Subject: Wearable master for the right arm

Hello,

Our telerobotics laboratory needs a body-worn exoskeleton that measures an operator's right arm, so that a robot arm can copy it. Joysticks tire our operators and lose the posture of the elbow. We expect to order two units a year. We want the first in operators' hands soon, and we will repair and change it ourselves.

Several people share each unit. Their waists run from 800 to 950 mm, their hands from glove size 7 to 9, and their upper arms differ by about 50 mm in length. Each should be dressed and working within ten minutes, over a shirt, without being measured. Sessions last about an hour, indoors.

The arm must move freely. It should reach out to the side and straight ahead, bend the elbow from straight to 120 degrees, and turn the forearm through 140 degrees. Joint readings should repeat within 1 degree.

People lean on things. A 45 N downward load at the upper arm, 15 N m at the elbow or 3 N m at the wrist must do no damage. The whole unit should stay under 5.5 kg. Four lines from our overhead gantry can carry it.

It plugs into our converter, which has sixteen analogue inputs, a regulated 5 V supply and one socket for a 50-way ribbon plug (2 x 25, 2.54 mm pitch). The unit only measures for now. Later we may add force feedback from a separate motor pack, through cables of 1 mm at the shoulder and elbow and 0.45 mm at the wrist, in 4 mm sheaths. Please prepare for that where you can.

This is a premium research tool: function comes before price, but we can't pay for production tooling. A small precision machine shop will make it. It can manage simple moulds, and one fitter assembles everything.

Regards,
Head of the operator station

---

**Following an arm that nobody has measured**

1. **The chain runs beside the arm and doesn't copy its joints.** An exoskeleton with its pivots on the wearer's joints needs fewer sensors, but each person must be lined up with it. With an elbow pivot 20 mm off, the forearm cuff shifts by 2 x 20 x sin 60° = 35 mm at 120 degrees of bend. I therefore hold the body at four places (chest, upper arm, forearm, palm) and put enough free joints between them.

2. **Sixteen joints, one for each converter input.** Six lead from chest to upper arm (S1 to S6), five to the forearm cuff (E1 to E4, W1) and five to the palm (W2 to W6). Six in every group would need eighteen inputs. Soft cushions and the hand strap take up the missing freedoms.

3. **No motors on the body.** The wearer moves every joint and the gantry carries the weight. Two lines hold the vest and two the arm.

**Reaching from the chest to the upper arm**

4. **A three-stage telescope.** The distance from S2 to S4 must change by 180 mm: 163.5 mm shut, 343.5 mm open. A single stage with 65 mm of guide needs 180 + 65 = 245 mm of rod behind its front bush. Shut, that rod would stick out 120 mm behind S2 and strike the wearer's chest when the link points forward. Three stages of 60 mm end level with S2.

5. **Two slim columns.** Each has a 5 mm rod in a 6.5 mm tube in an 8 mm tube, of hardened 420 stainless, in PTFE-lined bushes. The fork holds the upper arm 114 mm to one side, so 45 N twists the link with 5.1 N m. Over columns 27 mm apart that is 190 N each. At full stroke, with its ends held square, the twist alone bends the tip rod to about 190 x 60 / 2 / 12 mm³ = 475 MPa; with the give of its guides and direct bending I estimate 650 MPa.

6. **Cords and a spring.** The spring pushes only the middle stage. Four cords pass its force to the tip and make the stages travel alike. The tip gets two thirds of the spring's force, less 1 N for the draw wire: 12 N shut and 2 N fully out.

7. **Shoulder pivots.** Fully out, the upper-arm ring is √(343.5² + 114² + 7²) = 362 mm from S2, so 45 N gives 16.3 N m.
   - S1: bearings about 65 mm apart see 250 N from this moment, against a static rating of 435 N. The shaft's 8 mm neck sees 14.1 N m / 50 mm³ = 282 MPa.
   - S2: bearings 24 mm apart would see 679 N of 845 N if the whole moment acted across the joint.

**Getting a hand through a bearing**

8. **Closed rings for arm rotation.** Thin-section ball bearings go round the upper arm (127 mm bore) and the forearm (88.9 mm). An open ring would be easier to put on, but needs a purpose-made curved track. The narrowest rigid place, the forearm drum's neck, is 85 mm across, or 267 mm round. A size 9 hand is about 229 mm round. Screws in a 5 mm wall, as at the upper arm, would cut this to 248 mm and leave little for the folded thumb, so a thin ring nut holds the bearing here.

9. **Air cushions in both rings.** Each silicone cushion has four cells, and each cell its own check valve. In one common cell, air would flow away from the loaded side. Vented, the cushion can be pressed flat for the hand to pass.

10. **Arm length.** Two 8 mm rods slide in tubes and set the distance from upper-arm ring to elbow from 138 to 200 mm. Two thumb screws clamp them. Keeper screws over closed flats stop them from pulling out.

**Stops that take a lean**

11. **Elbow.** Two hinges straddle the arm between horseshoe frames. In each, two opposite 4 mm dowels run in arc grooves, so the stop passes a couple and doesn't load the bearing. If one hinge takes all 15 N m, each dowel sees 15,000 / 21 = 714 N. At 4.85 mm above its seat that bends the hardened pin to 550 MPa.

12. **Wrist.** Crossed brackets and a folding two-rod linkage reach over the hand. 3 N m puts 3,000 / 17 = 176 N on each 3 mm stop dowel, and bends a 5 mm rod of 7075 to 3,000 / 12 = 250 MPa. On the swivels that force acts 9.3 mm above the dowel's seat and bends it to 620 MPa.

**Sixteen readings down one plug**

13. **Potentiometers.** The converter reads voltages, so encoders would need extra electronics. Eleven potentiometers stand beside their axes and are geared to them, three sit on their axes, one is linear and one is a draw wire. The widest single-turn case, S4, turns its sensor 180 x 60 / 36 = 300 degrees of 340. The two rings use five-turn types.

14. **Lash.** Tooth play is 0.1 mm per pair at the pivots and 0.2 mm at the large rings. At the wrist gears' 12 mm radius 0.1 mm is 0.48 degrees, and the 0.05 mm of room round their dowels, at 8.5 mm, adds 0.34. D-shaped bores key the gears to the sensor shafts.

15. **Wiring.** Thirteen sensors need 39 leads, which meet on a small board on the upper-arm ring and leave in a 40-way ribbon. The three at the chest need nine. Both ribbons end in the 50-way plug. The sixteen 10 kΩ tracks draw 8 mA. The leads cross S5 on its axis, where they only twist, and hang in loops at other joints.

**Making two a year**

- Brackets, walls and plates: milled aluminium, mostly 7075 where stops and posts bear; the fork is 6061. Dowels locate the butted plates.
- Shafts and pins: turned 420 stainless, hardened and ground. Only the S4 stub is 7075 aluminium.
- Loose gears: acetal, turned and hobbed. The two ring gears are hobbed into the aluminium cuff and drum.
- Vest plates: 4 mm ABS formed over a simple mould. The raised chest pad leans 13 degrees, so its top flares 16.5 degrees and still draws off.
- Cushions: silicone halves pressed in a two-part mould, then bonded.
- Hand splint, arm sleeve and board housing: PA12 sintered from powder, which needs no tooling for their curved shells.
- Telescope cover and glove upright: laser-cut and bent sheet.
- Bought: bearings, telescope bushes, sensors, buckles, air couplings, plugs, screws and, not in the model, the foam blocks for the bench.

**Assembly by one fitter**

1. Build the S2 turret on the bench, lower it into the base and fit the S1 sensor.
2. Fit the draw-wire sensor, bulkhead and spring.
3. Finish the three stages on the bench and slide them in. One idler screw makes them captive; for service, the cords and draw wire come off first.
4. Add the tail plate, cords, cover, fork, upper-arm ring and junction board.
5. Bond the length tubes and rods while they are engaged, so that they line up, and add the elbow.
6. Add the forearm slide, forearm ring and wrist linkage, then the splint.
7. Glue the backing plate and liners into the vest, rivet on its straps and screw the base to it. Then lace the leads, hook on the lines and calibrate.

The lead plugs on the junction board are keyed and pull out by hand, each with the leads of three or four sensors. The three chest sensors are soldered to their plug. Bonded stop dowels are harder to replace.

**Check against the brief**

- Mass under 5.5 kg: estimated at 4.3 kg; to be weighed.
- Waist 800 to 950 mm: met, 770 to 1010 mm.
- Upper arms differing by 50 mm: met, 62 mm of setting. At the longest, only 16 mm of rod stays in each tube. There 15 N m at the elbow puts 7.5 N m on each rod, and the pressure in the tube has yet to be worked out.
- Glove sizes 7 to 9: to be tried on. The neck leaves 267 - 229 = 38 mm round a size 9 palm for the folded thumb and the flattened cushion. The upright has 0.3 mm of room between the splint's lips, and some prints may need easing.
- Elbow 120 degrees, forearm 140: met at the joints, 135 and 160, with the arm held clear of the vest.
- Reach to the side: to be tested on wearers.
- Reach straight ahead: missed. The shut link keeps the upper-arm ring √(163.5² + 114² + 7²) = 199 mm from S2, which is too far. I estimate that the elbow is held 18 to 29 degrees outward with the arm half raised. The base must sit further toward the left of the chest; how far has to be worked out together with the telescope's stroke, because the shift takes away reach to the side.
- Free movement: to be tested, with one known weakness. With 45 N on the cuff at full stroke, I estimate that the link twists by 14 to 23 degrees and drags with 40 N or more. This stays open: stiffer columns, thicker or further apart, must be worked out together with the telescope's stroke.
- 45 N at the upper arm: strength to be proof-tested. At the stop of S2, fully out, 45 x 343.5 / 25 = 618 N falls on each 3 mm dowel if one wall takes it all. At 5.15 mm above its seat that bends the hardened pin to 1,200 MPa, against a tensile strength of about 1,800 MPa.
- 15 N m at the elbow, 3 N m at the wrist: the stop dowels hold by calculation, with 550 and 620 MPa against a tensile strength of about 1,800 MPa; the whole chain is to be proof-tested. The cross-pin holes halve the wrist rods' section modulus inside their bonded seats, and the stress there must be calculated first. The palm can lie about 170 mm from W4, where 18 N already makes 3 N m.
- Readings within 1 degree: to be tested. Play at the wrist gears alone can take 0.82 degrees. If the other errors exceed the 0.18 left, these gears must fit their dowels more closely.
- Converter: met, with sixteen channels and a 50-way plug.
- Later force feedback: partly met. Nine joints have a cable groove or idler, but only the telescope and elbow have sheath seats. The shoulder pivots and the wrist must get theirs too, placed to suit the motor pack's cable runs, and the plain grooves at S1 and the wrist need an anchor for the cable's end.
- Ten minutes to dress and an hour's comfort: to be tested.
- Price: not costed.

The spring doesn't balance the telescope over its whole stroke. No joint holds itself, so an unhooked unit sinks onto its stops. A hand can be pinched there, so between sessions the unit stays on its four lines. They come off only at a bench, once the vest lies on its back and foam blocks, supplied with the unit, carry the upper-arm ring, the forearm drum and, from inside the vest, its front plate, which the soft straps can't hold up. The stepped edges of the upper horseshoe stay square and need deburring by hand.

**A link too long for reaching ahead, and too soft**

The model that follows has neither the shifted base, the stiffer columns nor the missing cable seats and anchors yet. The forward reach and the columns hold up its release. The cable seats and anchors stay open too: the laboratory must be asked where the motor pack's cables will run.

design.py (build123d, millimetres) builds the pieces and their assembly, and ends with product, the parts list, where each made piece names the folder of its shop programs. Part 1 of 5:

FILE: design.py
"""EXARM: a body-worn master for the right arm, with sixteen sensed joints from the chest to the palm."""

import functools
import math
from collections import defaultdict
from contextlib import contextmanager

from build123d import *


# ---------------------------------------------------------------- axes
# Each hinge: its angle as drawn, and the two ends of its range. The ranges follow the human arm
HINGES = {
    "S1": (30, -25, 117), "S2": (19, -12, 108), "S4": (37, -40, 140), "S5": (6, -60, 60), "S6": (3, -75, 75),
    "E1": (91, 0, 135), "E3": (8, -20, 20), "E4": (1, -20, 20),
    "W1": (74, 0, 160), "W2": (14, -70, 70), "W3": (57, 10, 100), "W4": (95, 20, 145), "W5": (52, 10, 100), "W6": (-2, -70, 70),
}
POSE = {name: angles[0] for name, angles in HINGES.items()}
RANGE = {name: angles[1:] for name, angles in HINGES.items()}
STAGE_STROKE, STAGE_OUT = 60, 19.5  # S3: each of its three stages; 180 in all
SLIDE_STROKE = 50  # E2, drawn at its middle

# ---------------------------------------------------------------- vest
VEST_HEIGHT = 520  # of its lower edge above the plug at the end of the ribbon
VEST_DEPTH = 245
SHELL = 4
# Rows of a shell: height, depth on the middle line, then (half width, depth) outward.
CHEST = [(-15, 16, (50, 20), (95, 35), (130, 62), (153, 106)),
         (35, 7, (50, 11), (95, 26), (131, 55), (155, 102)),
         (110, 0, (50, 3), (97, 18), (134, 48), (160, 98)),
         (190, 7, (52, 9), (100, 22), (139, 50), (168, 100)),
         (265, 21, (52, 22), (102, 34), (141, 60), (172, 106)),
         (330, 39, (52, 41), (102, 53), (141, 77), (172, 116)),
         (380, 60, (52, 63), (102, 78), (141, 103), (172, 138)),
         (415, 84, (52, 88), (102, 110), (141, 138), (172, 172)),
         (450, 124, (52, 132), (102, 164), (141, 196), (172, 228))]
BACK = [(15, 5, (50, 8), (95, 21), (125, 42), (145, 70)),
        (70, 14, (50, 18), (95, 31), (125, 52), (145, 80)),
        (140, 19, (50, 23), (95, 34), (125, 52), (147, 78)),
        (220, 7, (50, 11), (95, 21), (125, 37), (149, 60)),
        (300, 0.5, (50, 4), (95, 14), (125, 28), (150, 48)),
        (360, 14.5, (50, 19), (95, 32), (125, 47), (150, 66)),
        (415, 52, (50, 57), (95, 78), (125, 97), (150, 118))]
# Trim lines: x, z, corner radius. The front plate is cut away under the right arm.
CHEST_EDGE = [(-85, 0, 120), (80, 0, 120), (135, 33, 10), (142, 105, 150), (159, 197, 6), (131, 265, 120), (131, 421, 5), (82, 439, 4),
              (57, 400, 45), (-52, 400, 45), (-82, 435, 4), (-139, 417, 5), (-123, 365, 80), (-121, 275, 90), (-87, 190, 40), (-85, 152, 6), (-141, 135, 6), (-141, 27, 10)]
BACK_EDGE = [(-112, 35, 30), (112, 35, 30), (122, 200, 100), (112, 290, 100), (146, 404, 12), (62, 402, 8), (40, 375, 30), (-40, 375, 30),
             (-62, 402, 8), (-146, 404, 12), (-112, 290, 100), (-122, 200, 100)]
PAD_WIDTH, PAD_HEIGHT, PAD_CORNER, PAD_BLEND = 139, 101, 14, 7
PAD_AT, PAD_LEAN = (9, -27, 132), 13
PAD_DEPTH, PAD_FLARE, PAD_TOP_FLARE = 64, 6, 19  # its top flares more, to draw off the mould in spite of the lean
BACKING = 5
LINER = 5
STRAP_WIDTH, WEBBING, RIVET_SEAT = 20, 1.5, 1.7
WAIST_AT, WAIST_RISE, WAIST_SLOPE = (0, 0, 28), 10, 7
PATCH = (-139, -112, 66, 133)
SHOULDER_AT, SHOULDER_SLOPE = (77, 0, 365), 26
# Middle lines of the straps in their own planes: two coordinates and the bend radius.
WAIST_FRONT = [(4, 7), (35.5, 9, 200), (69.5, 14, 150), (102, 27.5, 100), (124.5, 45.5, 90), (149.5, 74, 70), (158, 116)]
WAIST_BACK = [(58, 230.5), (90.5, 223, 80), (122, 209, 60), (158, 177, 25)]
SHOULDER_STRAP = [(54, -9.5), (68, 15.5, 90), (89.5, 41.5, 90), (139.5, 78.5, 25), (191, 47.5, 25), (198.5, 35.5)]
SHOULDER_BACK = [(243.7, -115), (244.3, -88, 100), (243, -60, 100), (233.5, -20.5, 60)]
# Each back strap goes round the bar of a ladder-lock buckle, under its lip, and ends in a tail that lets it out by 70 or draws it in by 50.
# So the vest closes on waists of 770 to 1010, and all four buckles open for putting it on
BUCKLE_LENGTH, BUCKLE_SEWN = 54, 6.2
WAIST_BUCKLE, SHOULDER_BUCKLE = Pos(158, 137), Pos(209.6, 17.7) * Rot(0, 0, -148) * Rot(0, 180, 0)
LADDER_LOCK = [(0, 6, 2.25), (6.5, 6, 2.25), (6.5, 13, 4), (2.2, 21, 4)]
WAIST_TAIL, SHOULDER_TAIL = [(160.2, 179, 27), (123.5, 211.5, 62), (96, 223.5)], [(236.8, -21.7, 62), (245.5, -60, 102), (247, -88)]

# ---------------------------------------------------------------- fits and standard parts
SLIP = 0.01  # ground pins in bearings and reamed holes
BOND = 0.04  # rods and tubes, bonded or running in bushes
PRESS = 0.02  # hardened posts in aluminium
BUSH_PRESS, BUSH_RELIEF, BARB, BARB_LENGTH = 0.07, 0.1, 0.15, 1  # an acetal bush closes in by as much as it is pressed
ROD_PIN_D, ROD_PIN_LENGTH, ROD_PIN = 2, 10, 3.5  # the cross pin of a slide's rod, and its place from the bonded end
LEAD_IN = 0.3
PITCH = {2: 0.4, 2.5: 0.45, 3: 0.5, 4: 0.7, 5: 0.8, 6: 1.0}
CLEARANCE = {2: 2.4, 2.5: 2.9, 3: 3.4, 4: 4.5}
SOCKET = {2: 1.5, 2.5: 2, 3: 2.5, 4: 3}
SINK = 2.24  # head of an ISO 10642 screw, in diameters
# Flanged ball bearings: bore, outside, width, flange diameter, flange width, grams. Their static ratings are 350, 440, 520, 845, 435 and 1270 N
BEARINGS = {"F694": (4, 11, 4, 12.5, 1, 1.9), "F686": (6, 13, 5, 15, 1.1, 3), "F696": (6, 15, 5, 17, 1.2, 4.3), "F606": (6, 17, 6, 19, 1.2, 6.5),
            "F6700": (10, 15, 4, 16.5, 0.8, 2.1), "F6900": (10, 22, 6, 25, 1.5, 11)}
SEATS = {size: sizes[1] - 0.01 for size, sizes in BEARINGS.items()}  # N7 bores, a light press
DOWEL_BOND = 0.03  # hardened m6 dowels are pressed flush on the bench; those that go into a finished joint slide in with retaining compound
LOCATOR_D, LOCATOR = 2, 4  # dowels that locate butted plates, and their depth in each
CLIPS = {4: (3.2, 7, 0.6), 6: (4, 9, 0.7)}  # DIN 6799, by shaft: groove, outside, thickness
# Potentiometers: body diameter, body length, distance from the axis to each of the two screws.
SENSORS = {"Small": (12, 13, 8.5), "Wrist": (15, 11, 10), "Large": (17, 10, 11), "Long": (17, 13, 11), "Multiturn": (15, 19, 10)}
SENSOR_EARS = {"Large": (35, 145), "Wrist": (-45, -135)}  # the others' two ears stand opposite each other
SENSOR_SHAFT, SENSOR_REACH, SENSOR_PILOT, SOLDER_PINS = 3.175, 11.5, 6, 2.4
SENSOR_FLAT, LONG_REACH = 1.2, 22.5  # from the axis to the flat of a D shaft; the shaft that passes the end block
MODULE, GEAR_WIDTH, GEAR_HUB, GEAR_HUB_D = 0.5, 2.5, 4, 11.5
SENSOR_TEETH, SHOULDER_TEETH, WRIST_TEETH = 36, 60, 48
PIVOT_TEETH, PIVOT_PINION_TEETH = 68, 28  # S2, on the same centres as the other shoulder gears
SHOULDER_CENTRES = MODULE * (SHOULDER_TEETH + SENSOR_TEETH) / 2
WRIST_CENTRES = MODULE * (WRIST_TEETH + SENSOR_TEETH) / 2
GEAR_BORE, GEAR_CIRCLE = 12, 10.5  # two screws and two stop dowels stand on this radius
PIVOT_BORE, PIVOT_CIRCLE, PIVOT_STOP_D, PULLEY_WIDTH = 19.2, 12.5, 3, 3  # the gear and the pulley of S2 go round its bearings
PULLEY_D, WRIST_PULLEY_D = 42, 22.5  # for tendons of 1 and 0.45 mm
# All pivots but S4 and E3 stop on pairs of opposite dowels, which pass the torque as a couple and leave the bearings unloaded.
STOP_D, STOP_DEPTH = 4, 3
WRIST_STOP_D, WRIST_STOP = 3, 8.5  # the small joints' stop dowels and their radius

# ---------------------------------------------------------------- shoulder; heights count from the crossing of S1 and S2
BASE_AT = (-31, -24, 80)
BASE_FRONT, FOOT_FRONT, BASE_BACK, BASE_WEB = -14, -11, -BASE_AT[1], 11
BASE_TOP, BASE_FOOT, BASE_BLOCK = -37, -111, 10
BASE_NARROW, BASE_WIDE = 29, 46
BASE_SCREWS = [(-10.5, -56), (10.5, -56), (-17, -94), (17, -94)]
S1_SENSOR_ANGLE, BASE_EAR, BASE_EAR_X, BASE_EAR_Y, BASE_EAR_Z = 24, 3, 26.5, -1.5, -44  # the sensor hangs under an ear beside the top block
LINE_HOLE = (17.5, 21.5)  # in that ear, for one of the lines that carry the vest
FOOT_BEARING_Z = -105  # the lower bearing's flange lies in a recess from below
BASE_SHAFT_D, BASE_JOURNAL_D, BASE_TAIL_D = 8, 10, 6
TABLE_D, TABLE_RIM, TABLE_TOP, TABLE_UNDER = 52, 23, -24, -33
TABLE_PAD, TABLE_RELIEF = 13.5, 1  # outside the pad under its gear, the round plate stands clear of the sensor's gear
TABLE_NOTCH, TABLE_NOTCH_FROM, TABLE_NOTCH_DEPTH = 10, 14, 2  # room for the lower column when S2 is on its lower stop
OUTER_WALL_Y, OUTER_WALL, WALL_HALF, WALL_SCREW_X = 15.5, 5, 15.5, 6
INNER_WALL_Y, INNER_WALL, INNER_WALL_R, ROOT_SCREW_Z = 6.5, 5.5, 15.5, 6
PIVOT_Y = INNER_WALL_Y + INNER_WALL + PULLEY_WIDTH  # outer faces of the bearings of S2; their centres are 24 apart, so 15 N m give 625 N
PLATE, PLATE_BACK, PLATE_FRONT, PLATE_HALF = 6, -10, 9, 28.5
ROOT_X, ROOT_WALL_X, BULKHEAD_X, BULKHEAD = 33, 60, 115, 10
RAIL_Y, RAIL_Z, CORE_HALF = 9, 17, 21  # inner faces of the root's two rails; half height of what stands between the sliders
RAIL_SCREW, RAIL_LOCATOR = (14.5, 21), (14.5, 27)
COVER_FROM, COVER_TO, COVER_FACE, COVER_HALF, COVER_SHEET = 29, 126, 21, 33, 1
COVER_DEEP, COVER_SHALLOW, COVER_CORNER, COVER_FLARE = 41, 8, 6, 12  # along each flange at its two ends; its clipped corner; its angle out of square
COVER_SIDE_SCREWS, COVER_SCREW_X = (7, 28), 122
COVER_FACE_SCREWS = [(ROOT_X + PLATE / 2, 0), *((COVER_SCREW_X, z) for z in (-29, -24.5, 24.5, 29))]
# Two columns, each an outer tube, a stage tube and a tip rod. Shut, their tails lie between the inner walls, level with S2,
# so that every stage keeps 65 mm of guide at full stroke and runs free up to a friction of 0.3
TUBE_Z, TIP_ROD_D, TUBE_STEP = 13.5, 5, 1.5
TUBE_D, OUTER_TUBE_D = TIP_ROD_D + TUBE_STEP, TIP_ROD_D + 2 * TUBE_STEP  # 48 HRC; 45 N at the arm ring at full stroke give rod and tubes 650, 600 and 400 MPa
TUBE_WALL, TUBE_HEAD, TUBE_PRESS = 0.5, 0.4, 0.03  # a tube is thicker at its head, which is pressed into its plate and holds the next gland
GLAND_WALL, GLAND_LENGTH, GLAND_FLANGE = 0.5, 5, 11
GLAND_SCREW = (4.5, 4.8)  # forward of, and above and below, each gland
TAIL_RING_AT, TAIL_RING, TAIL_GROOVE = 2, 6, 0.15
ROD_D, ROD_Z, ROD_SEAT = 5, 25, 2
GUIDE_X = BULKHEAD_X + BULKHEAD + GLAND_WALL + STAGE_OUT
MIDDLE_X = GUIDE_X + PLATE + GLAND_WALL + STAGE_OUT
END_X = MIDDLE_X + PLATE + GLAND_WALL + STAGE_OUT
END_BAR, END_SEAT, END_BACK, END_FRONT, END_FACE = 8, 11, -11, 7, 10
TAIL_X, TAIL_SHEET, TAIL_SCREW_Z, TAIL_EDGE = 102, 2, 20, -25
IDLER_D, IDLER_WIDTH, IDLER_Y, ANCHOR_Y, TENDON_IDLER_Y = 16, 3, -6, 4, 13
CORD_Z = PLATE_HALF + IDLER_WIDTH / 2
SLIDER, SLIDER_SIDE, SLIDER_SCREWS = 14, 8, (7, 11)  # behind its stop face: on the first stage, on the middle stage
STAY = PLATE / 2 + GLAND_WALL + STAGE_STROKE + PLATE + SLIDER_SCREWS[1]  # between the two screws of a stay rod
LUG_X, LUG = 123.5, 5  # where the cords are knotted to the tail plate
DRAW_WIRE_AT, DRAW_WIRE_SCREWS = (5, 6, 46), [(-7, 23.5), (-1, 23.5)]
DRAW_WIRE_PINS, OUTLET = Plane((0, 11.5, 9), (1, 0, 0), (0, 1, 0)).location, (24, -5, 41)
DRAW_WIRE = 375  # of which 144 are out when the telescope is shut, and 324 at full stroke
# 0.121 N/mm. Less the draw wire's pull, it pushes the tip out with 12 N shut, 8.5 N as drawn and 2 N at full stroke
SPRING_D, SPRING_WIRE, SPRING_FREE, SPRING_COILS = 5, 0.6, 251, 128
SPRING_GUIDE, GUIDE_ROD_D, SPRING_TUBE_D, SPRING_TUBE_WALL = 92, 3.5, 6, 0.4  # the rod inside it and the tube round it leave 29 unguided at full stroke
SPRING_X, SPRING_BOSS = 43, 4.5  # it stands on the boss that holds that rod: its face and half its width
SPRING_FITTED = MIDDLE_X + PLATE - ROD_SEAT - SPRING_X
S4_X, S4_Z, SPACER, S4_PAD = END_X + 25, 7, 3.5, 13
HUB_Y = END_BACK - BEARINGS["F6900"][4] - SPACER
HUB_HEAD_D, HUB_SEAT = 15, BEARINGS["F6900"][2] - BEARINGS["F6900"][4]  # the bearings' centres are 18 apart, so 15 N m give 835 N
S4_STOP_D, S4_STOP = 5, 19
FORK_WIDTH, FORK_EYE, PRONG_INSIDE, PRONG_OUTSIDE = 24, 14, 81, 88
FORK_INSIDE, FORK_OUTSIDE = 90, 98  # its back, from the ring's pivots: the sleeve swings through inside it
FORK_FACETS = [(FORK_OUTSIDE, 60, 3), (85, 75, 3), (50, PRONG_OUTSIDE, 3)]
FORK_CROOK = [(48.5, PRONG_INSIDE, 6), (80.5, 69, 6), (FORK_INSIDE, 58, 6)]
S5_STOP, S5_STOP_FROM, CAP_HEIGHT, CAP_SCREW, FLAT_SENSOR, ROTOR_FLAT = 10.5, 70, 3.5, 11, 6, 1.5
SADDLE_WIDTH, SADDLE_TOP, SADDLE_SCREW, FIXING_SCREW = 12, 80, 15, 18

# ---------------------------------------------------------------- rings; lengths count along the arm from each ring's pivots
# Bearing bore radius, housing radius, passage radius, teeth, cushion's inner radius, angle of the sensor.
RINGS = {"S6": (63.5, 75, 58.5, 146, 43, 245), "W1": (44.45, 56, 44, 108, 27, 230)}
RING_SECTION = 6.35  # KA series thin-section bearings
RING_FROM, RING_TO, RING_STOP_Z = -6, 10, 1.6
OUTER_CLAMP, INNER_CLAMP = 2, 3
RING_MODULE, RING_GEAR_Z, RING_GEAR, PINION_TEETH = 1, 14, 3, 20
RING_SCREWS = range(0, 360, 60)
# The drum's neck, inside its bearing, is the narrowest place for the hand: 267 round, for 254 at glove size 10. Vented, the cushion lies flat behind it.
NECK_BORE, NECK_THREAD, NECK_PITCH, NECK_FROM, NECK_KEY, RING_NUT = 85, 88, 0.75, -3.5, 8, 4
# The cushions are 40 Shore A, pumped to 0.05 bar. Each has four cells with a check valve of their own, so that a loaded cell keeps its air:
# 45 N sink the upper arm by 3 mm, and 79 N the forearm by 7 mm
CUSHION_Z, CUSHION_HALF, CUSHION_WALL, CUSHION_LAP, CELLS, CELL_GAP = {"S6": 24, "W1": 30.5}, 16, 0.8, 3, 4, 3
CUFF_END, CUFF_RIM, DRUM_RIM = 44, 64, 48
GUARD_INSIDE, GUARD_OUTSIDE, GUARD_TO, GUARD_WINDOW = 74.6, 76, 19, 18  # the skirt round the teeth of S6, and its gap for the pinion
SLEEVE_FROM, SLEEVE_TO, SLEEVE_WALL, SLEEVE_LIP = 17.6, 58, 1.5, 6
SLEEVE_R, SLEEVE_NOSE_R, SLEEVE_ROUND = 74.2, 70.5, 7
SLEEVE_SCREWS, SLEEVE_PADS, VALVE_WINDOW = (105, 180, 255), (-55, 0, 55), 15
VALVE_Z, VALVE_THREAD = 27, 4
VALVES = {"S6": (CUFF_RIM, (30, 120, 190, 350)), "W1": (DRUM_RIM, (80, 100, 250, 300))}  # radius and angles of the couplings' seats; all but the first

# ---------------------------------------------------------------- elbow
UPPER_ARM, ARM_RANGE = 142, (138, 200)  # S6 to E1; two screws set it
HINGE_REACH, HINGE_INNER_Z, HINGE_INNER, HINGE_OUTER_Z, HINGE_SCREW = 36, 58.5, 6, 68, 5.5
LENGTH_TUBE_R, LENGTH_TUBE_ANGLES, LENGTH_TUBE_FROM, LENGTH_TUBE_TO = 70, (145, 215), 29, 96
LENGTH_ROD_D, LENGTH_ROD, LENGTH_SEAT, LENGTH_PLAY = 8, 90, 12, 0.1
LENGTH_TUBE_D, LENGTH_BOSS_D, TUBE_BOSS = 11, 17, 16  # the bosses' length includes their plate
LENGTH_SCREW_Z, KEEPER_Z, LENGTH_FLAT = 92, 87, 3  # the thumb screw and a fixed keeper screw stand over one closed flat
ROD_TAIL = UPPER_ARM - HINGE_REACH - PLATE + LENGTH_SEAT - LENGTH_ROD
LENGTH_FLAT_FROM = KEEPER_Z - 1.5 - ROD_TAIL - (ARM_RANGE[1] - UPPER_ARM)
LENGTH_FLAT_TO = LENGTH_SCREW_Z + 2 - ROD_TAIL + (UPPER_ARM - ARM_RANGE[0])
# The horseshoes: inside and outside radius, and depth along the arm.
UPPER_SHOE, LOWER_SHOE = (62, 76, 15), (51, 70, 10)
SHOE_TIP, SHOE_STEP, SHOE_ROUND = 12, -18, 3  # their ends, past the hinge; where the upper one steps down to its hinge plates; their rounded edges
SHOE_HOLE, SHOE_HOLES = 6, (30, 44, 58, 72)
ADJUSTERS = [polar(sum(UPPER_SHOE[:2]) / 2, angle) for angle in (165, 175, 185, 195)]
E1_SENSOR_ANGLE, HINGE_EAR = 125, (-25.5, 27)
FOREARM, SLIDE_R = 165, 58  # E1 to E3, and the slide's distance from the forearm's axis
SLIDE_ROD_D, SLIDE_ROD_Y, SLIDE_WALL = 6, 11, 7
SLIDE_EDGES, SLIDE_UNDER = (-20, 17), -6.5
HEAD_FROM, HEAD_TO, HEAD_HEIGHT = 13, 21, 10  # the floor and the mouth of the rods' seats
HEAD_ENDS, HEAD_GAP, HEAD_R = (-31, 24), 24, 9  # the two round bosses of E3
FRAME_SCREWS, FRAME_LOCATORS = [(-3, 0), (3, 0)], [(-17, 5), (4, 5.5)]
FRAME_FROM, FRAME_TO = HEAD_TO + SLIDE_STROKE / 2 + 1, FOREARM - HINGE_REACH - LOWER_SHOE[2]
DECK_FROM, DECK_Z, DECK = FRAME_FROM - 10, 5.5, 2.5
DECK_HOLE, DECK_HOLES = 3, [(x, y) for x in range(60, 109, 12) for y in (-6, 4)]
SLIDE_ROD = FRAME_TO + 1 + SLIDE_STROKE / 2 - HEAD_FROM
LINEAR_WIDTH, LINEAR_HALF, LINEAR_ROD_D, LINEAR_THREAD = 7, 6, 3, 5  # the linear potentiometer along the frame's upper edge
LINEAR_ROD_AT = (HEAD_TO, SLIDE_EDGES[0] - LINEAR_WIDTH / 2, 1.5)
LINEAR_SCREWS = [(x, -3) for x in (FRAME_FROM + SLIDE_WALL / 2, FRAME_TO - SLIDE_WALL / 2)]
LINEAR_PINS = Plane((FRAME_FROM + 12, SLIDE_EDGES[0] - LINEAR_WIDTH - 1.5, 1.5), (1, 0, 0), (0, -1, 0)).location
GIMBAL, GIMBAL_SEAT, GIMBAL_SCREW = 30, 60, 18  # E3 to E4; the saddle's top, from the forearm's axis
GIMBAL_R, GIMBAL_STOP, GIMBAL_BOSS, TONGUE_PLAY, TONGUE_FACET = 14, 10.5, 0.5, 0.5, 2

# ---------------------------------------------------------------- wrist
EYE_FROM, EYE_TO, EYE_R, EYE_SHANK, EYE_SEAT = -7, 1, 11.25, 20, 11
ROD_PLANE = (EYE_FROM + EYE_TO) / 2
CHEEK, STOP_CHEEK, STOP_CHEEK_Y, SENSOR_CHEEK_Y, CHEEK_R = 3, 4, -7.5, 8, 12  # thicknesses, inner faces, and the rim round the stop slots
BRACKET_PLATE, BRACKET_WAIST, SWIVEL_LEDGE, LEDGE_HALF, SENSOR_LOBE = 4, 7.5, 8, 10.5, 8.5
HINGE_SENSORS = {"W3": 0, "W4": -112, "W5": 180}  # where each stands round its hinge, from +x toward +z
# Swivels: bearing, length of the hub, the post's grip, the height of what lies under the bearing, and the two stop dowels
SWIVELS = {"Wrist": ("F694", 12, 5, GEAR_HUB + GEAR_WIDTH + 0.5, [(-WRIST_STOP, 0), (WRIST_STOP, 0)]),
           "Gimbal": ("F686", 15, 3, GIMBAL_BOSS, [(0, -GIMBAL_STOP), (0, GIMBAL_STOP)])}
POST_Z, DRUM_END = 51, 62  # far enough out for the swung bracket to pass the ring's pinion
POST_SEAT, POST_SCREW, CROSSING = 54, 7, 35
PULLEY_DOWEL_PLAY = 0.05  # a swivel pulley is centred by its post alone, and slips over the two pressed stop dowels
WRIST_LINK, KNEE_WALL, KNEE_SEAT, KNEE_TOP = 70, 16, 18, 4.5
CROSS_PIN_D, CROSS_PIN = 1.5, 4.5  # from each end of a wrist rod
HAND_PLATE, HAND_HALF, HAND_EDGES, HAND_SCREWS = 6, 14, (-12, 24), [(x, y) for x in (-8, 8) for y in (-6.5, 16)]
UPRIGHT_Y, UPRIGHT_SHEET, UPRIGHT_TOP, KNOB_Z = -15, 3, -78, -62
GLOVE_WALL, GLOVE_FROM, GLOVE_TO = 3, -17, 45
# The hand's section inside splint and strap: y, z and radius, from the middle of its back round the little finger, the palm and the forefinger.
HAND_SECTION = [(-9.5, -56, 100), (0, -22, 17), (30, -24, 12), (27, -74, 35), (5, -104, 11), (-12.3, -87, 17)]
GLOVE_CRADLE, GLOVE_CURL, GLOVE_TOP = 16, -4.5, -97  # how far the splint reaches under the little finger and over the forefinger, and its top
THUMB_FROM, THUMB_EDGE, THUMB_WEB = 19, -66, 10  # it is cut away for the thumb, where the hand is so much lower
PALM_STRAP, PALM_STRAP_X, PALM_STRAP_LAP, PALM_STRAP_GAP = 20, 33, 10, 3  # its ends lie on the splint's back; let out, it closes on glove sizes 7 to 9

X, Y, Z = Vector(1, 0, 0), Vector(0, 1, 0), Vector(0, 0, 1)
ON_FLOOR = (Align.CENTER, Align.CENTER, Align.MIN)
ALUMINIUM, HARD_ALUMINIUM, SHEET_ALUMINIUM = "aluminium 6061-T6", "aluminium 7075-T6", "aluminium 5052-H32"
STAINLESS, SHAFT_STEEL, ACETAL = "stainless steel 303", "stainless steel 420", "acetal (POM)"
BRIGHT, STEEL, WHITE, CARBON, BLACK = "aluminium", "stainless steel", "#ecebe4 plastic", "#34312f plastic", "#141416 anodised"
POLISHED = "polished aluminium"

# ================================================================ features
PIECES, FEATURES, drawing = {}, {}, []


def made(name, material, finish, **more):
    """Lists a made piece, and keeps its holes, turned profile and teeth for the shop."""
    def listed(make):
        PIECES[name] = {"folder": make.__name__.removeprefix("make_"), "material": material, "finish": finish, **more}

        @functools.cache
        @functools.wraps(make)
        def build():
            drawing.clear()
            part = make()
            FEATURES[make.__name__] = (name, list(drawing))
            return part
        return build
    return listed


def polar(radius, angle):
    return radius * math.cos(math.radians(angle)), radius * math.sin(math.radians(angle))


def at_y(y):
    """The XZ plane at y; extrusions run from it toward -y."""
    return Plane.XZ.offset(-y)


def outline(plane, corners):
    """A face through corners (u, v) or (u, v, radius)."""
    with BuildSketch(plane) as sketch:
        Polygon(*[corner[:2] for corner in corners], align=None)
        for u, v, radius in (corner for corner in corners if len(corner) > 2 and corner[2]):
            fillet(sketch.vertices().sort_by_distance((u, v, 0))[0], radius)
    face = sketch.sketch.face()
    return face if face.normal_at().dot(plane.z_dir) > 0 else -face


def oblong(plane, u0, u1, v0, v1, radius=0):
    return outline(plane, [(u0, v0, radius), (u1, v0, radius), (u1, v1, radius), (u0, v1, radius)])


def half_section(corners):
    """The half section of a round piece through corners (r, z) or (r, z, chamfer)."""
    points = []
    for before, corner, after in zip(corners[-1:] + corners[:-1], corners, corners[1:] + corners[:1]):
        here = Vector(*corner[:2])
        points += [here + (Vector(*side[:2]) - here).normalized() * corner[2] for side in (before, after)] if len(corner) > 2 else [here]
    return [(round(p.X, 4), round(p.Y, 4)) for p in points]


def lathe_profile(corners):
    points = half_section(corners)
    drawing.append({"kind": "turned", "points": points})
    return outline(Plane.XZ, points)


def groove(r, z, width=1.2, depth=1):
    """The corners of a groove for a tendon or a row of balls, going up an outside face."""
    return [(r, z - width / 2), (r - depth, z - width / 2), (r - depth, z + width / 2), (r, z + width / 2)]


def sleeve_profile(outside, bore, z0, z1, edge=0.2):
    return lathe_profile([(bore / 2, z0), (outside / 2, z0, edge), (outside / 2, z1, edge), (bore / 2, z1)])


def reamer_pilot(d):
    return round((d - (0.2 if d > 3 else 0.1)) * 20) / 20


def bore(kind, d, depth, along, spots, blind, mouth=0):
    """Holes from spots along one direction, or each along its own. A blind thread has its tap drill three pitches deeper."""
    r, core = d / 2, (d - PITCH.get(d, 0)) / 2
    points = [(0, -0.5), (mouth / 2, -0.5), (mouth / 2, 0), (r, mouth / 2 - r)] if mouth else [(0, -0.5), (r, -0.5)]
    if kind == "tapped" and blind:
        drilled_to = depth + 3 * PITCH[d]
        points += [(r, depth), (core, depth), (core, drilled_to), (0, drilled_to + 0.6 * core)]
    elif kind == "reamed" and blind:
        pilot = reamer_pilot(d) / 2
        points += [(r, depth), (pilot, depth), (pilot, depth + 0.6), (0, depth + 0.6 + 0.6 * pilot)]
    else:
        points += [(r, depth), (0, depth)]
    tool = Solid.revolve(Face(Wire.make_polygon([(r, 0, z) for r, z in points])), 360, Axis.Z)
    holes = list(zip(spots, along if isinstance(along, list) else [along] * len(spots)))
    add([Plane(spot, z_dir=way).location * tool for spot, way in holes], clean=False, mode=Mode.SUBTRACT)
    drawing.extend({"kind": kind, "d": d, "depth": depth, "at": tuple(Vector(spot)), "along": tuple(way), "blind": blind, "mouth": mouth} for spot, way in holes)


def drilled(d, depth, along, *spots, blind=False):
    bore("drilled", d, depth, along, spots, blind)


def socket(d, depth, along, *spots):
    """A flat-bottomed seat with a lead-in."""
    bore("drilled", d, depth, along, spots, True, d + 2 * LEAD_IN)


def reamed(d, depth, along, *spots, blind=False):
    bore("reamed", d, depth, along, spots, blind, d + 2 * LEAD_IN)


def dowel_seat(d, depth, along, *spots, bonded=False, blind=False):
    reamed(round(d + (DOWEL_BOND if bonded else -PRESS), 2), depth, along, *spots, blind=blind)


def locator_seat(along, *spots, through=0):
    dowel_seat(LOCATOR_D, through or LOCATOR + LEAD_IN, along, *spots, bonded=True, blind=not through)


def lead_in(d, along, *spots):
    """The chamfer at the far mouth of a hole."""
    bore("chamfer", d, 2 * LEAD_IN, along, spots, False, d + 2 * LEAD_IN)


def tapped(m, depth, along, *spots, blind=False):
    bore("tapped", m, depth, along, spots, blind)


def countersunk(m, depth, along, *spots):
    bore("drilled", CLEARANCE[m], depth, along, spots, False, round(SINK * m, 2))


def cut_teeth(module, teeth, z0, z1):
    """Involute teeth, 20 degrees, with one tooth on +x."""
    backlash, pitch_r, pressure = module / 10, module * teeth / 2, math.radians(20)
    base_r = pitch_r * math.cos(pressure)

    def flank(height, side, gap):
        radius = pitch_r + height * module
        roll = math.acos(min(base_r / radius, 1))
        half_gap = (math.pi * module / 2 + backlash) / (2 * pitch_r) - math.tan(pressure) + pressure + math.tan(roll) - roll
        return Vector(*polar(radius, 360 * (gap + 0.5) / teeth + side * math.degrees(half_gap)), z0)

    flanks = [[flank(height, side, gap) for height in (-1.25, 0, 1.15)][::side] for gap in range(teeth) for side in (-1, 1)]
    rim = Wire([edge for this, after in zip(flanks, flanks[1:] + flanks[:1]) for edge in (Edge.make_three_point_arc(*this), Edge.make_line(this[2], after[0]))])
    extrude(Face(Wire.make_circle(pitch_r + 2 * module, Plane.XY.offset(z0)), [rim]), z1 - z0, dir=Z, clean=False, mode=Mode.SUBTRACT)
    drawing.append({"kind": "teeth", "module": module, "teeth": teeth, "from": z0, "to": z1, "backlash": backlash})


def stop_groove(plane, radius, dowel, start, end):
    """The arc in which a stop dowel travels from one angle to the other."""
    short = math.degrees(0.15 / radius)
    with BuildSketch(plane) as sketch:
        SlotArc(Edge.make_three_point_arc(*(polar(radius, a) for a in (start + short, (start + end) / 2, end - short))), dowel + 0.3)
    return sketch.sketch


def twin_grooves(plane, start, end, depth, way, radius=GEAR_CIRCLE, dowel=STOP_D):
    """Grooves for two opposite stop dowels."""
    for turn in (0, 180):
        extrude(stop_groove(plane, radius, dowel, start + turn, end + turn), depth, dir=way, mode=Mode.SUBTRACT)


def sensor_ears(size):
    return [polar(SENSORS[size][2], angle) for angle in SENSOR_EARS.get(size, (180, 0))]


def sensor_seat(size, plane, depth, blind=0):
    """Pilot hole and two threads for a potentiometer that stands on the plane."""
    drilled(SENSOR_PILOT, depth, -plane.z_dir, plane.origin)
    tapped(2, blind or depth, -plane.z_dir, *(plane.from_local_coords(ear) for ear in sensor_ears(size)), blind=bool(blind))


def gear_screws(z, radius=GEAR_CIRCLE):
    return [(0, side * radius, z) for side in (1, -1)]


def stop_dowels(z, radius=GEAR_CIRCLE):
    return [(side * radius, 0, z) for side in (1, -1)]


def radial(angle):
    return Vector(*polar(1, angle))


# ================================================================ bought parts
def key_socket(across, top, depth):
    with BuildSketch(Plane.XY.offset(top)) as hexagon:
        RegularPolygon(across / 2, 6, major_radius=False)
    extrude(hexagon.sketch, -depth, mode=Mode.SUBTRACT)


def shank(m, length):
    return [(0, -length), (m / 2, -length, 0.12 * m)]


@functools.cache
def make_cap_screw(m, length):
    head = {2: 3.8, 2.5: 4.5, 3: 5.5, 4: 7}[m] / 2
    with BuildPart() as screw:
        revolve(lathe_profile([*shank(m, length), (m / 2, 0), (head, 0), (head, m, m / 10), (0, m)]), Axis.Z)
        key_socket(SOCKET[m], m, 0.55 * m)
    return screw.part


@functools.cache
def make_sunk_screw(m, length):
    with BuildPart() as screw:
        revolve(lathe_profile([*shank(m, length), (m / 2, (1 - SINK) * m / 2), (SINK * m / 2, 0), (0, 0)]), Axis.Z)
        key_socket(0.65 * m, 0, 0.44 * m)
    return screw.part


@functools.cache
def make_button_screw(m, length):
    with BuildPart() as screw:
        revolve(lathe_profile([*shank(m, length), (m / 2, 0), (0.95 * m, 0), (0.95 * m, 0.1 * m), (0.75 * m, 0.36 * m), (0.42 * m, 0.55 * m), (0, 0.55 * m)]), Axis.Z)
        key_socket(0.65 * m, 0.55 * m, 0.33 * m)
    return screw.part


@functools.cache
def make_pan_screw(m, length):
    with BuildPart() as screw:
        revolve(lathe_profile([*shank(m, length), (m / 2, 0), (m, 0), (m, 0.8 * m, 0.35 * m), (0, 0.8 * m)]), Axis.Z)
        with Locations(Pos(0, 0, 0.8 * m), Pos(0, 0, 0.8 * m) * Rot(0, 0, 90)):
            Box(m, m / 4, 0.9 * m, mode=Mode.SUBTRACT)
    return screw.part


@functools.cache
def make_tapping_screw(d, length):
    with BuildPart() as screw:
        revolve(lathe_profile([(0, -length), (0.1 * d, -length), (d / 2, 0.8 * d - length), (d / 2, 0), (0.95 * d, 0), (0.95 * d, 0.83 * d, 0.35 * d), (0, 0.83 * d)]), Axis.Z)
    return screw.part


@functools.cache
def make_set_screw(m, length):
    with BuildPart() as screw:
        revolve(lathe_profile([*shank(m, length), (m / 2, 0), (0, 0)]), Axis.Z)
        key_socket(m / 2, 0, 1.2)
    return screw.part


@functools.cache
def make_dowel(d, length):
    with BuildPart() as dowel:
        revolve(sleeve_profile(d, 0, 0, length, d / 10), Axis.Z)
    return dowel.part


@functools.cache
def make_clip(shaft):
    groove, outside, thickness = CLIPS[shaft]
    with BuildPart() as clip:
        with BuildSketch():
            Circle(outside / 2)
            Circle(groove / 2, mode=Mode.SUBTRACT)
            Rectangle(outside, 0.85 * groove, align=(Align.MIN, Align.CENTER), mode=Mode.SUBTRACT)
        extrude(amount=thickness)
    return clip.part


@functools.cache
def make_hub_nut():
    with BuildPart() as nut:
        with BuildSketch():
            RegularPolygon(8, 6, major_radius=False)
        extrude(amount=5)
        revolve(sleeve_profile(18.6, 10, 0, 5, 1.2), Axis.Z, mode=Mode.INTERSECT)
    return nut.part


@functools.cache
def make_rivet():
    grip = SHELL + RIVET_SEAT
    with BuildPart() as rivet:
        revolve(lathe_profile([(1, -grip - 2), (3, -grip - 2, 0.9), (3, -grip), (2, -grip), (2, 0), (4.2, 0), (4.2, 0.4), (2.4, 1.3), (1, 1.3)]), Axis.Z)
    return rivet.part


@functools.cache
def make_outer_ring(size):
    d, outside, width, flange, lip, _ = BEARINGS[size]
    shield, race = (d + 0.32 * (outside - d)) / 2 + 0.03, outside / 2 - 0.7
    with BuildPart() as ring:
        revolve(lathe_profile([(shield, lip - width + 0.3), (race, lip - width + 0.3), (race, lip - width), (outside / 2, lip - width, 0.15), (outside / 2, 0),
                               (flange / 2, 0), (flange / 2, lip), (race, lip), (race, lip - 0.3), (shield, lip - 0.3), *groove(shield, lip - width / 2, 1.14, 0.4)[::-1]]), Axis.Z)
    return ring.part


@functools.cache
def make_inner_ring(size):
    d, outside, width, _, lip, _ = BEARINGS[size]
    r = (d + 0.32 * (outside - d)) / 2
    with BuildPart() as ring:
        revolve(lathe_profile([(d / 2, lip - width), (r, lip - width), *groove(r, lip - width / 2, 1.2, 0.4), (r, lip), (d / 2, lip)]), Axis.Z)
    return ring.part


@functools.cache
def make_thin_ring(joint, outer):
    r = RINGS[joint][0]
    r0, r1 = (r + RING_SECTION / 2 + 0.03, r + RING_SECTION) if outer else (r, r + RING_SECTION / 2)
    back, land = RING_TO - RING_SECTION, [0.8] * outer
    with BuildPart() as ring:
        revolve(lathe_profile([(r0, back, *land), (r1, back, 0.5), (r1, RING_TO, 0.5), (r0, RING_TO, *land)]), Axis.Z)
    return ring.part


@functools.cache
def make_sensor(size):
    d, length, _ = SENSORS[size]
    with BuildPart() as sensor:
        revolve(lathe_profile([(4.03, 8), (4.03, 4.97), (1.61, 4.97), (1.61, -1.5), (SENSOR_PILOT / 2 - 0.02, -1.5, 0.2), (SENSOR_PILOT / 2 - 0.02, 0), (d / 2, 0), (d / 2, 2), (d / 2 - 0.7, 2), (d / 2 - 0.7, 3.2),
                               (d / 2, 3.2), (d / 2, length, 0.5), (d / 3, length), (d / 3, length - 0.6), (0, length - 0.6), (0, 8)]), Axis.Z)
        with BuildSketch():
            for ear in sensor_ears(size):
                SlotCenterPoint(Vector(ear) * 0.8, ear, 5)
            with Locations(sensor_ears(size)):
                Circle(1.1, mode=Mode.SUBTRACT)
        extrude(amount=1)
        with Locations((0, 0, length - 0.6)), PolarLocations(SOLDER_PINS, 3):  # solder pins: 5 V, wiper, ground
            Cylinder(0.5, 3, align=ON_FLOOR)
    return sensor.part


@functools.cache
def make_sensor_shaft(reach=SENSOR_REACH):
    r = (SENSOR_SHAFT - SLIP) / 2
    with BuildPart() as shaft:
        revolve(lathe_profile([(0, -reach), (r, -reach, 0.2), (r, 5), (4, 5), (4, 7.97), (0, 7.97)]), Axis.Z)
        extrude(oblong(Plane.XY.offset(-2.5), SENSOR_FLAT, 2, -2, 2), -reach, mode=Mode.SUBTRACT)
    return shaft.part


@functools.cache
def make_gland(d):
    inside, seat, flange = d / 2, d / 2 + GLAND_WALL, GLAND_FLANGE / 2
    with BuildPart() as gland:
        revolve(lathe_profile([(inside, -GLAND_LENGTH), (seat, -GLAND_LENGTH, 0.2), (seat, 0), (flange, 0), (flange, GLAND_WALL), (inside, GLAND_WALL, 0.2)]), Axis.Z)
    return gland.part


@functools.cache
def make_tail_ring(d):
    """Split; it lies in the groove at a member's tail and runs in the bore of the next larger one."""
    with BuildPart() as ring:
        revolve(sleeve_profile(d + TUBE_STEP - 2 * TUBE_WALL - BOND, d - 2 * TAIL_GROOVE, TAIL_RING_AT, TAIL_RING_AT + TAIL_RING), Axis.Z)
        extrude(oblong(Plane.XY, 0, d, -0.4, 0.4), TAIL_RING_AT + TAIL_RING, mode=Mode.SUBTRACT)
    return ring.part


@functools.cache
def make_flat_sensor():
    with BuildPart() as sensor:
        with BuildSketch():
            SlotCenterToCenter(2 * CAP_SCREW, 5)
            with GridLocations(2 * CAP_SCREW, 0, 2, 1):
                Circle(1.1, mode=Mode.SUBTRACT)
        extrude(amount=1)
        Cylinder(8.5, FLAT_SENSOR, align=ON_FLOOR)
        Cylinder(3.53, FLAT_SENSOR - 1.47, align=ON_FLOOR, mode=Mode.SUBTRACT)
        with Locations((0, 0, FLAT_SENSOR)), PolarLocations(SOLDER_PINS, 3):
            Cylinder(0.5, 2.4, align=ON_FLOOR)
    return sensor.part


@functools.cache
def make_flat_sensor_rotor():
    with BuildPart() as rotor:
        revolve(sleeve_profile(7, 4, 0.2, FLAT_SENSOR - 1.5), Axis.Z)
        extrude(oblong(Plane.XY.offset(0.2), ROTOR_FLAT, 2.2, -1.6, 1.6), FLAT_SENSOR - 1.7)
    return rotor.part


@functools.cache
def make_linear_sensor():
    edge, (_, y, z) = SLIDE_EDGES[0], LINEAR_ROD_AT
    with BuildPart() as case:
        extrude(oblong(Plane.YZ.offset(FRAME_FROM), edge - LINEAR_WIDTH, edge, -LINEAR_HALF, LINEAR_HALF, 0.8), FRAME_TO - FRAME_FROM - 0.5)
        drilled(LINEAR_ROD_D + 0.06, FRAME_TO - FRAME_FROM - 3, X, (FRAME_FROM, y, z), blind=True)
        drilled(2.2, LINEAR_WIDTH, -Y, *((x, edge, z) for x, z in LINEAR_SCREWS))
        with Locations(LINEAR_PINS * Pos(0, 0, -2.1)), PolarLocations(SOLDER_PINS, 3):
            Cylinder(0.5, 3, align=ON_FLOOR)
    return case.part


@functools.cache
def make_linear_sensor_rod():
    with BuildPart() as part:
        revolve(sleeve_profile(LINEAR_ROD_D, 0, -LINEAR_THREAD, SLIDE_STROKE + 14, LEAD_IN), Axis.Z)
    return part.part


DRUM_SCREWS = [Vector(DRAW_WIRE_AT) + Plane.XZ.from_local_coords(polar(13, angle)) for angle in (-25, 95, 215)]  # they hold its lid


@functools.cache
def make_draw_wire_drum():
    x, y, z = DRAW_WIRE_AT
    with BuildPart() as drum:
        extrude(oblong(at_y(5), -8, ROOT_X, 20.5, 26.5), 15)
        extrude(oblong(at_y(y - 6), x - 10, x + 10, 21, z), 7)
        with BuildSketch(at_y(y)), Locations((x, z)):
            Circle(17)
        extrude(amount=14)
        with Locations(OUTLET):
            Cylinder(2.5, 20, rotation=(0, -90, 0), align=ON_FLOOR)
        tapped(3, 8.5, -Y, *DRUM_SCREWS, blind=True)
        tapped(6, 7, -Y, DRAW_WIRE_AT, blind=True)
        tapped(2.5, 7, -X, *((ROOT_X, *at) for at in DRAW_WIRE_SCREWS), blind=True)
    return drum.part


@functools.cache
def make_draw_wire_head():
    with BuildPart() as head:
        revolve(lathe_profile([*shank(6, 6), (3, 0), (9.5, 0), (9.5, 14, 0.6), (1.5, 14), (1.5, 14.5), (0, 14.5)]), Axis.Z)
        with Locations(DRAW_WIRE_PINS * Pos(0, 0, -3.1)), PolarLocations(SOLDER_PINS, 3):
            Cylinder(0.5, 4, align=ON_FLOOR)
    return head.part

@functools.cache
def make_idler_screw():
    with BuildPart() as screw:
        revolve(lathe_profile([*shank(3, 5), (1.5, 0), (1.98, 0), (1.98, IDLER_WIDTH), (3.5, IDLER_WIDTH), (3.5, IDLER_WIDTH + 1.5, 0.4), (0, IDLER_WIDTH + 1.5)]), Axis.Z)
        key_socket(2, IDLER_WIDTH + 1.5, 1.5)
    return screw.part


@functools.cache
def make_hollow_fitting(m, length, across, passage, height, lock=0):
    """An inflation coupling, or a sheath adjuster with its lock ring: thread, hexagon and nipple round one passage."""
    with BuildPart() as fitting:
        with BuildSketch(Plane.XY.offset(lock)):
            RegularPolygon(across / 2, 6, major_radius=False)
        extrude(amount=4)
        if lock:
            Cylinder(5, lock, align=ON_FLOOR)
        else:
            with Locations((0, 0, 6.2)):  # the vent button
                Cylinder(1.5, 6.5, rotation=(0, 90, 0), align=ON_FLOOR)
        revolve(lathe_profile([*shank(m, length), (m / 2, 1), (3.5, 1), (3.5, height, 0.8), (0, height)]), Axis.Z)
        Cylinder(passage / 2, 60, mode=Mode.SUBTRACT)
    return fitting.part


@functools.cache
def make_knob(m, length, d, height):
    with BuildPart() as knob:
        revolve(lathe_profile([*shank(m, length), (m / 2, 0), (d / 4, 0), (d / 4, 0.6 * height), (d / 2, 0.6 * height, 0.8), (d / 2, height, 0.8), (0, height)]), Axis.Z)
        with PolarLocations(0.56 * d, 6):
            Cylinder(0.16 * d, 2 * height + 2, mode=Mode.SUBTRACT)
    return knob.part


@functools.cache
def make_insert():
    with BuildPart() as insert:
        revolve(sleeve_profile(5, 4, -5, 0, 0.1), Axis.Z)
    return insert.part


@functools.cache
def make_buckle():
    """x points away from the body; the front strap is sewn in at -y, and the back strap is threaded at +y."""
    end, slot, half = BUCKLE_LENGTH / 2, STRAP_WIDTH / 2 + 0.5, WEBBING / 2
    (_, turn, bend), (over, *_), _, (tail, lip, _) = LADDER_LOCK
    with BuildPart() as buckle:
        extrude(oblong(Plane.XY, -2.5, 8, -end, end), slot + 4, both=True)
        fillet(buckle.edges(), 2)
        with Locations((0, -9, STRAP_WIDTH), (0, -9, -STRAP_WIDTH)):
            Cylinder(9, 20, rotation=(0, 90, 0), mode=Mode.SUBTRACT)
        for window in ((-2.2, 1.2, -end, BUCKLE_SEWN - end), (-3, 9, turn - 2, lip + 1.5), (-3, tail + half, lip, end)):
            extrude(oblong(Plane.XY, *window), slot, both=True, mode=Mode.SUBTRACT)
        extrude(oblong(Plane.XY, half, over - half, turn + half, turn + 5, bend - half), slot, both=True)
    return buckle.part


HOOK_TOP = 62


@functools.cache
def make_snap_hook():
    """Hangs plumb; the origin is the middle of the wire at its lowest point."""
    with BuildPart() as hook:
        extrude(outline(at_y(0.9), [(-8, -0.9, 5), (8, -0.9, 5), (2.2, 26), (-2.2, 26)]), 1.8)
        extrude(outline(at_y(0.9), [(-5.8, 0.9, 3.2), (5.8, 0.9, 3.2), (0.9, 23.5), (-0.9, 23.5)]), 1.8, mode=Mode.SUBTRACT)
        with Locations((0, 0, 30.3)):
            Torus(4.5, 1.1, rotation=(90, 0, 0))
        revolve(lathe_profile([(0, 34.5), (1.4, 34.5), (1.4, 37), (3, 37, 1), (3, 43, 1), (1.4, 43), (1.4, 48.6), (0, 48.6)]), Axis.Z)
        with Locations((0, 0, HOOK_TOP - 7)):
            Torus(6.5, 0.7, rotation=(90, 0, 0))
    return hook.part


# Double-loop cable ties: the bar that one loop grips, where the other loop starts, and its length.
TIES = {"Fork tie": (FORK_WIDTH, FORK_OUTSIDE - FORK_INSIDE, Pos(-9, 9, 0) * Rot(0, 19, 0), 42), "Elbow tie": (28, OUTER_WALL, Pos(0, 3.4, 0) * Rot(-91, 0, 0) * Rot(0, 23, 90), 55)}


@functools.cache
def make_tie(name):
    width, thickness, start, length = TIES[name]
    with BuildPart() as tie:
        loop = Plane(start * Plane.YZ.location)
        extrude(oblong(loop, -4, 4, 0, length + 1.2, 2.7), 2.2, both=True)
        extrude(oblong(loop, -2.8, 2.8, 5, length, 1.5), 2.2, both=True, mode=Mode.SUBTRACT)
        with BuildSketch():
            RectangleRounded(width + 2.4, thickness + 2.4, 1.2)
        extrude(amount=3.5, both=True)
        Box(width, thickness, 20, mode=Mode.SUBTRACT)
    return tie.part


def d_shell(z, grow=0):
    """The keyed shell of a D-sub connector, size E."""
    return outline(Plane.XY.offset(z), [(-7.5 - grow, -4 - grow, 2), (7.5 + grow, -4 - grow, 2), (8.7 + grow, 4 + grow, 2), (-8.7 - grow, 4 + grow, 2)])


@functools.cache
def make_chest_plug():
    with BuildPart() as plug:
        extrude(oblong(Plane.XY, -15.4, 15.4, -6.25, 6.25, 1.5), 1)
        with GridLocations(25, 0, 2, 1):
            Hole(1.55)
        extrude(d_shell(1), 8)
        extrude(d_shell(0), -5)
    return plug.part


@functools.cache
def make_chest_socket():
    with BuildPart() as body:
        extrude(oblong(Plane.XY, -10, 10, -5.5, 5.5, 1), -22)
        extrude(oblong(Plane.XY.offset(-6), -15.4, 15.4, -6.25, 6.25, 1.5), -4)
        with GridLocations(25, 0, 2, 1):
            Hole(1.55)
        extrude(d_shell(0), -5.5, mode=Mode.SUBTRACT)
    return body.part


@functools.cache
def make_board_socket(length, width, height):
    with BuildPart() as header:
        Box(length, width, height, align=ON_FLOOR)
        extrude(oblong(Plane.XY.offset(2), 0.6 - length / 2, length / 2 - 0.6, 0.6 - width / 2, width / 2 - 0.6), height, mode=Mode.SUBTRACT)
        extrude(oblong(Plane.XY.offset(2), -2, 2, 0, width), height, mode=Mode.SUBTRACT)
    return header.part


@functools.cache
def make_board_plug(length, width, height):
    with BuildPart() as plug:
        extrude(oblong(Plane.XY.offset(2), 0.6 - length / 2, length / 2 - 0.6, 0.6 - width / 2, width / 2 - 0.6), height)
        extrude(oblong(Plane.XY.offset(2), -1.8, 1.8, 0, width / 2), height)
    return plug.part


# ================================================================ vest
PAD_PLACE = Pos(PAD_AT) * Rot(-PAD_LEAN, 0, 0)
BACK_PLACE = Pos(0, VEST_DEPTH, 0) * Rot(0, 0, 180)


@functools.cache
def skin(front, depth=0):
    """The outer face of a torso plate, or the face that lies at a depth under it."""
    if not depth:
        rows = [[(x, y, z) for x, y in [*((-x, y) for x, y in side[::-1]), (0, middle), *side]] for z, middle, *side in (CHEST if front else BACK)]
    else:
        outer, steps = skin(front), [k / 24 for k in range(25)]
        inward = depth if outer.normal_at().Y > 0 else -depth
        rows = [[outer.position_at(u, v) + outer.normal_at(u, v) * inward for v in steps] for u in steps]
    return Face.make_surface_from_array_of_points(rows, tol=0.01, min_deg=3)


@functools.cache
def torso(front, depth=0, pad=True):
    """All that lies behind that face; the chest has its raised pad."""
    with BuildPart() as block:
        add(Solid.extrude(skin(front, depth), Y * 300))
        if front and pad:
            with BuildPart(mode=Mode.PRIVATE) as boss:
                side, top = (depth * math.tan(math.atan2(PAD_DEPTH, flare) / 2) for flare in (PAD_FLARE, PAD_TOP_FLARE))
                for y, out, up in ((depth, -side, -top), (PAD_DEPTH + depth, PAD_FLARE - side, PAD_TOP_FLARE - top)):
                    with BuildSketch(at_y(y)), Locations((0, (up - out) / 2)):
                        RectangleRounded(PAD_WIDTH + 2 * out, PAD_HEIGHT + out + up, PAD_CORNER + out)
                loft(ruled=True)
                fillet(boss.edges().group_by(Axis.Y)[0], PAD_BLEND - depth)
            add(PAD_PLACE * boss.part)
    return block.part


def waist_plane(side):
    return Plane(Pos(WAIST_AT) * Rot(WAIST_RISE, 90 - side * (90 + WAIST_SLOPE), 0))


def shoulder_plane(side):
    across, down = polar(1, SHOULDER_SLOPE)
    return Plane((side * SHOULDER_AT[0], *SHOULDER_AT[1:]), Y, (across, 0, -side * down))


def threaded(line, buckle, tail):
    return [*line, *((*tuple((buckle * Pos(x, y)).position)[:2], radius) for x, y, radius in LADDER_LOCK), *tail]


# Each strap: its plane, its middle line, and its rivets as (straight run, distance along it, offset across, in the front plate).
STRAPS = {
    "Shoulder strap": (shoulder_plane, SHOULDER_STRAP, [(0, 9, -5, True), (0, 9, 5, True), (2, 38, 0, True)]),
    "Back shoulder strap": (shoulder_plane, threaded(SHOULDER_BACK, SHOULDER_BUCKLE, SHOULDER_TAIL), [(0, 8, 0, False), (0, 19, 0, False)]),
    "Front waist strap": (waist_plane, WAIST_FRONT, [(0, 10, -5, True), (0, 10, 5, True), (3, 20, 0, True)]),
    "Back waist strap": (waist_plane, threaded(WAIST_BACK, WAIST_BUCKLE, WAIST_TAIL), [(0, 14, -5, False), (0, 14, 5, False)]),
}


def strap_holes(name):
    """Each rivet hole in the strap's own plane: its middle, its direction, and which plate it meets."""
    _, line, rivets = STRAPS[name]
    for run, distance, across, front in rivets:
        start, end = Vector(*line[run][:2]), Vector(*line[run + 1][:2])
        way = (end - start).normalized()
        yield start + way * distance + Z * across, way.cross(Z), front


@functools.cache
def rivet_seats(front):
    """Where the rivets pass a plate's outer face, in the plate's coordinates: strap, side, point, outward direction."""
    seats, into_plate = [], Location() if front else BACK_PLACE.inverse()
    for name, (plane, _, _) in STRAPS.items():
        for side in (1, -1):
            for point, way, _ in (hole for hole in strap_holes(name) if hole[2] == front):
                axis = Axis(point, way).located(into_plate * plane(side).location)
                spot, normal = min(skin(front).find_intersection_points(axis), key=lambda hit: (hit[0] - axis.position).length)
                seats.append((name, side, spot, normal if normal.Y < 0 else -normal))
    return seats


def torso_plate(front):
    with BuildPart() as plate:
        extrude(outline(at_y(200), CHEST_EDGE if front else BACK_EDGE), 260)
        add(torso(front), mode=Mode.INTERSECT)
        add(torso(front, SHELL), mode=Mode.SUBTRACT)
        drilled(4.1, SHELL + 1, [-seat[3] for seat in rivet_seats(front)], *(seat[2] for seat in rivet_seats(front)))
        if front:
            drilled(CLEARANCE[3], SHELL, Plane(PAD_PLACE).y_dir, *((PAD_PLACE * Pos(BASE_AT) * Pos(x, BASE_BACK, z)).position for x, z in BASE_SCREWS))
    return plate.part


@made("Front plate", "ABS", CARBON)
def make_front_plate():
    return torso_plate(True)


@made("Back plate", "ABS", CARBON)
def make_back_plate():
    return torso_plate(False)


def layer(front, edges, depth=SHELL, thickness=LINER):
    with BuildPart() as pad:
        extrude(oblong(at_y(200), *edges), 260)
        add(torso(front, depth, False), mode=Mode.INTERSECT)
        add(torso(front, depth + thickness, False), mode=Mode.SUBTRACT)
    return pad.part


@made("Chest liner", "felt", "black felt")
def make_chest_liner():
    return layer(True, (-80, 80, 205, 335))


@made("Back liner", "felt", "black felt")
def make_back_liner():
    return layer(False, (-80, 80, 100, 260))


@made("Loop patch", "fabric", "black fabric")  # hook-and-loop tape on the wing under the arm
def make_loop_patch():
    return layer(True, PATCH, -WEBBING, WEBBING)


def band(line, width):
    """Webbing along a middle line in the XY plane."""
    with BuildLine() as path:
        FilletPolyline(*[point[:2] for point in line], radius=[point[2] for point in line[1:-1]])
    with BuildSketch(Plane(path.wire() @ 0, Z, path.wire() % 0)) as section:
        Rectangle(width, WEBBING)
    sweep(section.sketch, path=path.wire())


def strap(name):
    with BuildPart() as part:
        band(STRAPS[name][1], STRAP_WIDTH)
        for point, way, _ in strap_holes(name):
            drilled(4.1, 2 * WEBBING, way, point - way * WEBBING)
    return part.part


@made("Front waist strap", "fabric", "black fabric")
def make_front_waist_strap():
    return strap("Front waist strap")


@made("Back waist strap", "fabric", "black fabric")
def make_back_waist_strap():
    return strap("Back waist strap")


@made("Shoulder strap", "fabric", "black fabric")
def make_shoulder_strap():
    return strap("Shoulder strap")


@made("Back shoulder strap", "fabric", "black fabric")
def make_back_shoulder_strap():
    return strap("Back shoulder strap")


@made("Backing plate", ALUMINIUM, BRIGHT)
def make_backing_plate():
    with BuildPart() as plate:
        with BuildSketch():
            RectangleRounded(116, 78, 8)
            with Locations((22, 0)):
                RectangleRounded(50, 56, 8, mode=Mode.SUBTRACT)
        extrude(amount=BACKING)
        tapped(3, BACKING, -Z, *((BASE_AT[0] + x, BASE_AT[2] + z, BACKING) for x, z in BASE_SCREWS))
    return plate.part


# ================================================================ gears, pulleys, pins and bushes
def tip_radius(teeth, module=MODULE):
    return module * (teeth + 2) / 2


def hub_gear(module, teeth, width):
    """Its D bore drives the sensor's shaft; the set screw only keeps it from sliding off."""
    r, top, pilot = tip_radius(teeth, module), width + GEAR_HUB, SENSOR_FLAT - 0.05
    with BuildPart() as gear:
        revolve(lathe_profile([(pilot, 0), (r, 0), (r, width), (GEAR_HUB_D / 2, width), (GEAR_HUB_D / 2, top, LEAD_IN), (pilot, top, 0.7)]), Axis.Z)
        with BuildSketch() as d_bore:
            Circle(SENSOR_SHAFT / 2)
            with Locations((SENSOR_FLAT, 0)):
                Rectangle(2, 4, align=(Align.MIN, Align.CENTER), mode=Mode.SUBTRACT)
        extrude(d_bore.sketch, top, mode=Mode.SUBTRACT)
        cut_teeth(module, teeth, 0, width)
        tapped(2, GEAR_HUB_D / 2, -X, (GEAR_HUB_D / 2, 0, width + GEAR_HUB / 2))
    return gear.part


@made("Sensor gear", ACETAL, WHITE)
def make_sensor_gear():
    return hub_gear(MODULE, SENSOR_TEETH, GEAR_WIDTH)


@made("Ring pinion", ACETAL, WHITE)
def make_ring_pinion():
    return hub_gear(RING_MODULE, PINION_TEETH, RING_GEAR)


@made("Pivot pinion", ACETAL, WHITE)
def make_pivot_pinion():
    return hub_gear(MODULE, PIVOT_PINION_TEETH, GEAR_WIDTH)


def face_gear(teeth, hole, width, circle, dowel):
    """Screwed to a face, over its two stop dowels."""
    r = tip_radius(teeth)
    with BuildPart() as gear:
        revolve(lathe_profile([(hole / 2, 0), (r, 0), (r, width), (hole / 2, width)]), Axis.Z)
        cut_teeth(MODULE, teeth, 0, width)
        countersunk(2, width, -Z, *gear_screws(width, circle))
        drilled(dowel + 0.05, width, -Z, *stop_dowels(width, circle))
    return gear.part


@made("Shoulder gear", ACETAL, WHITE)
def make_shoulder_gear():
    return face_gear(SHOULDER_TEETH, GEAR_BORE, GEAR_WIDTH, GEAR_CIRCLE, STOP_D)
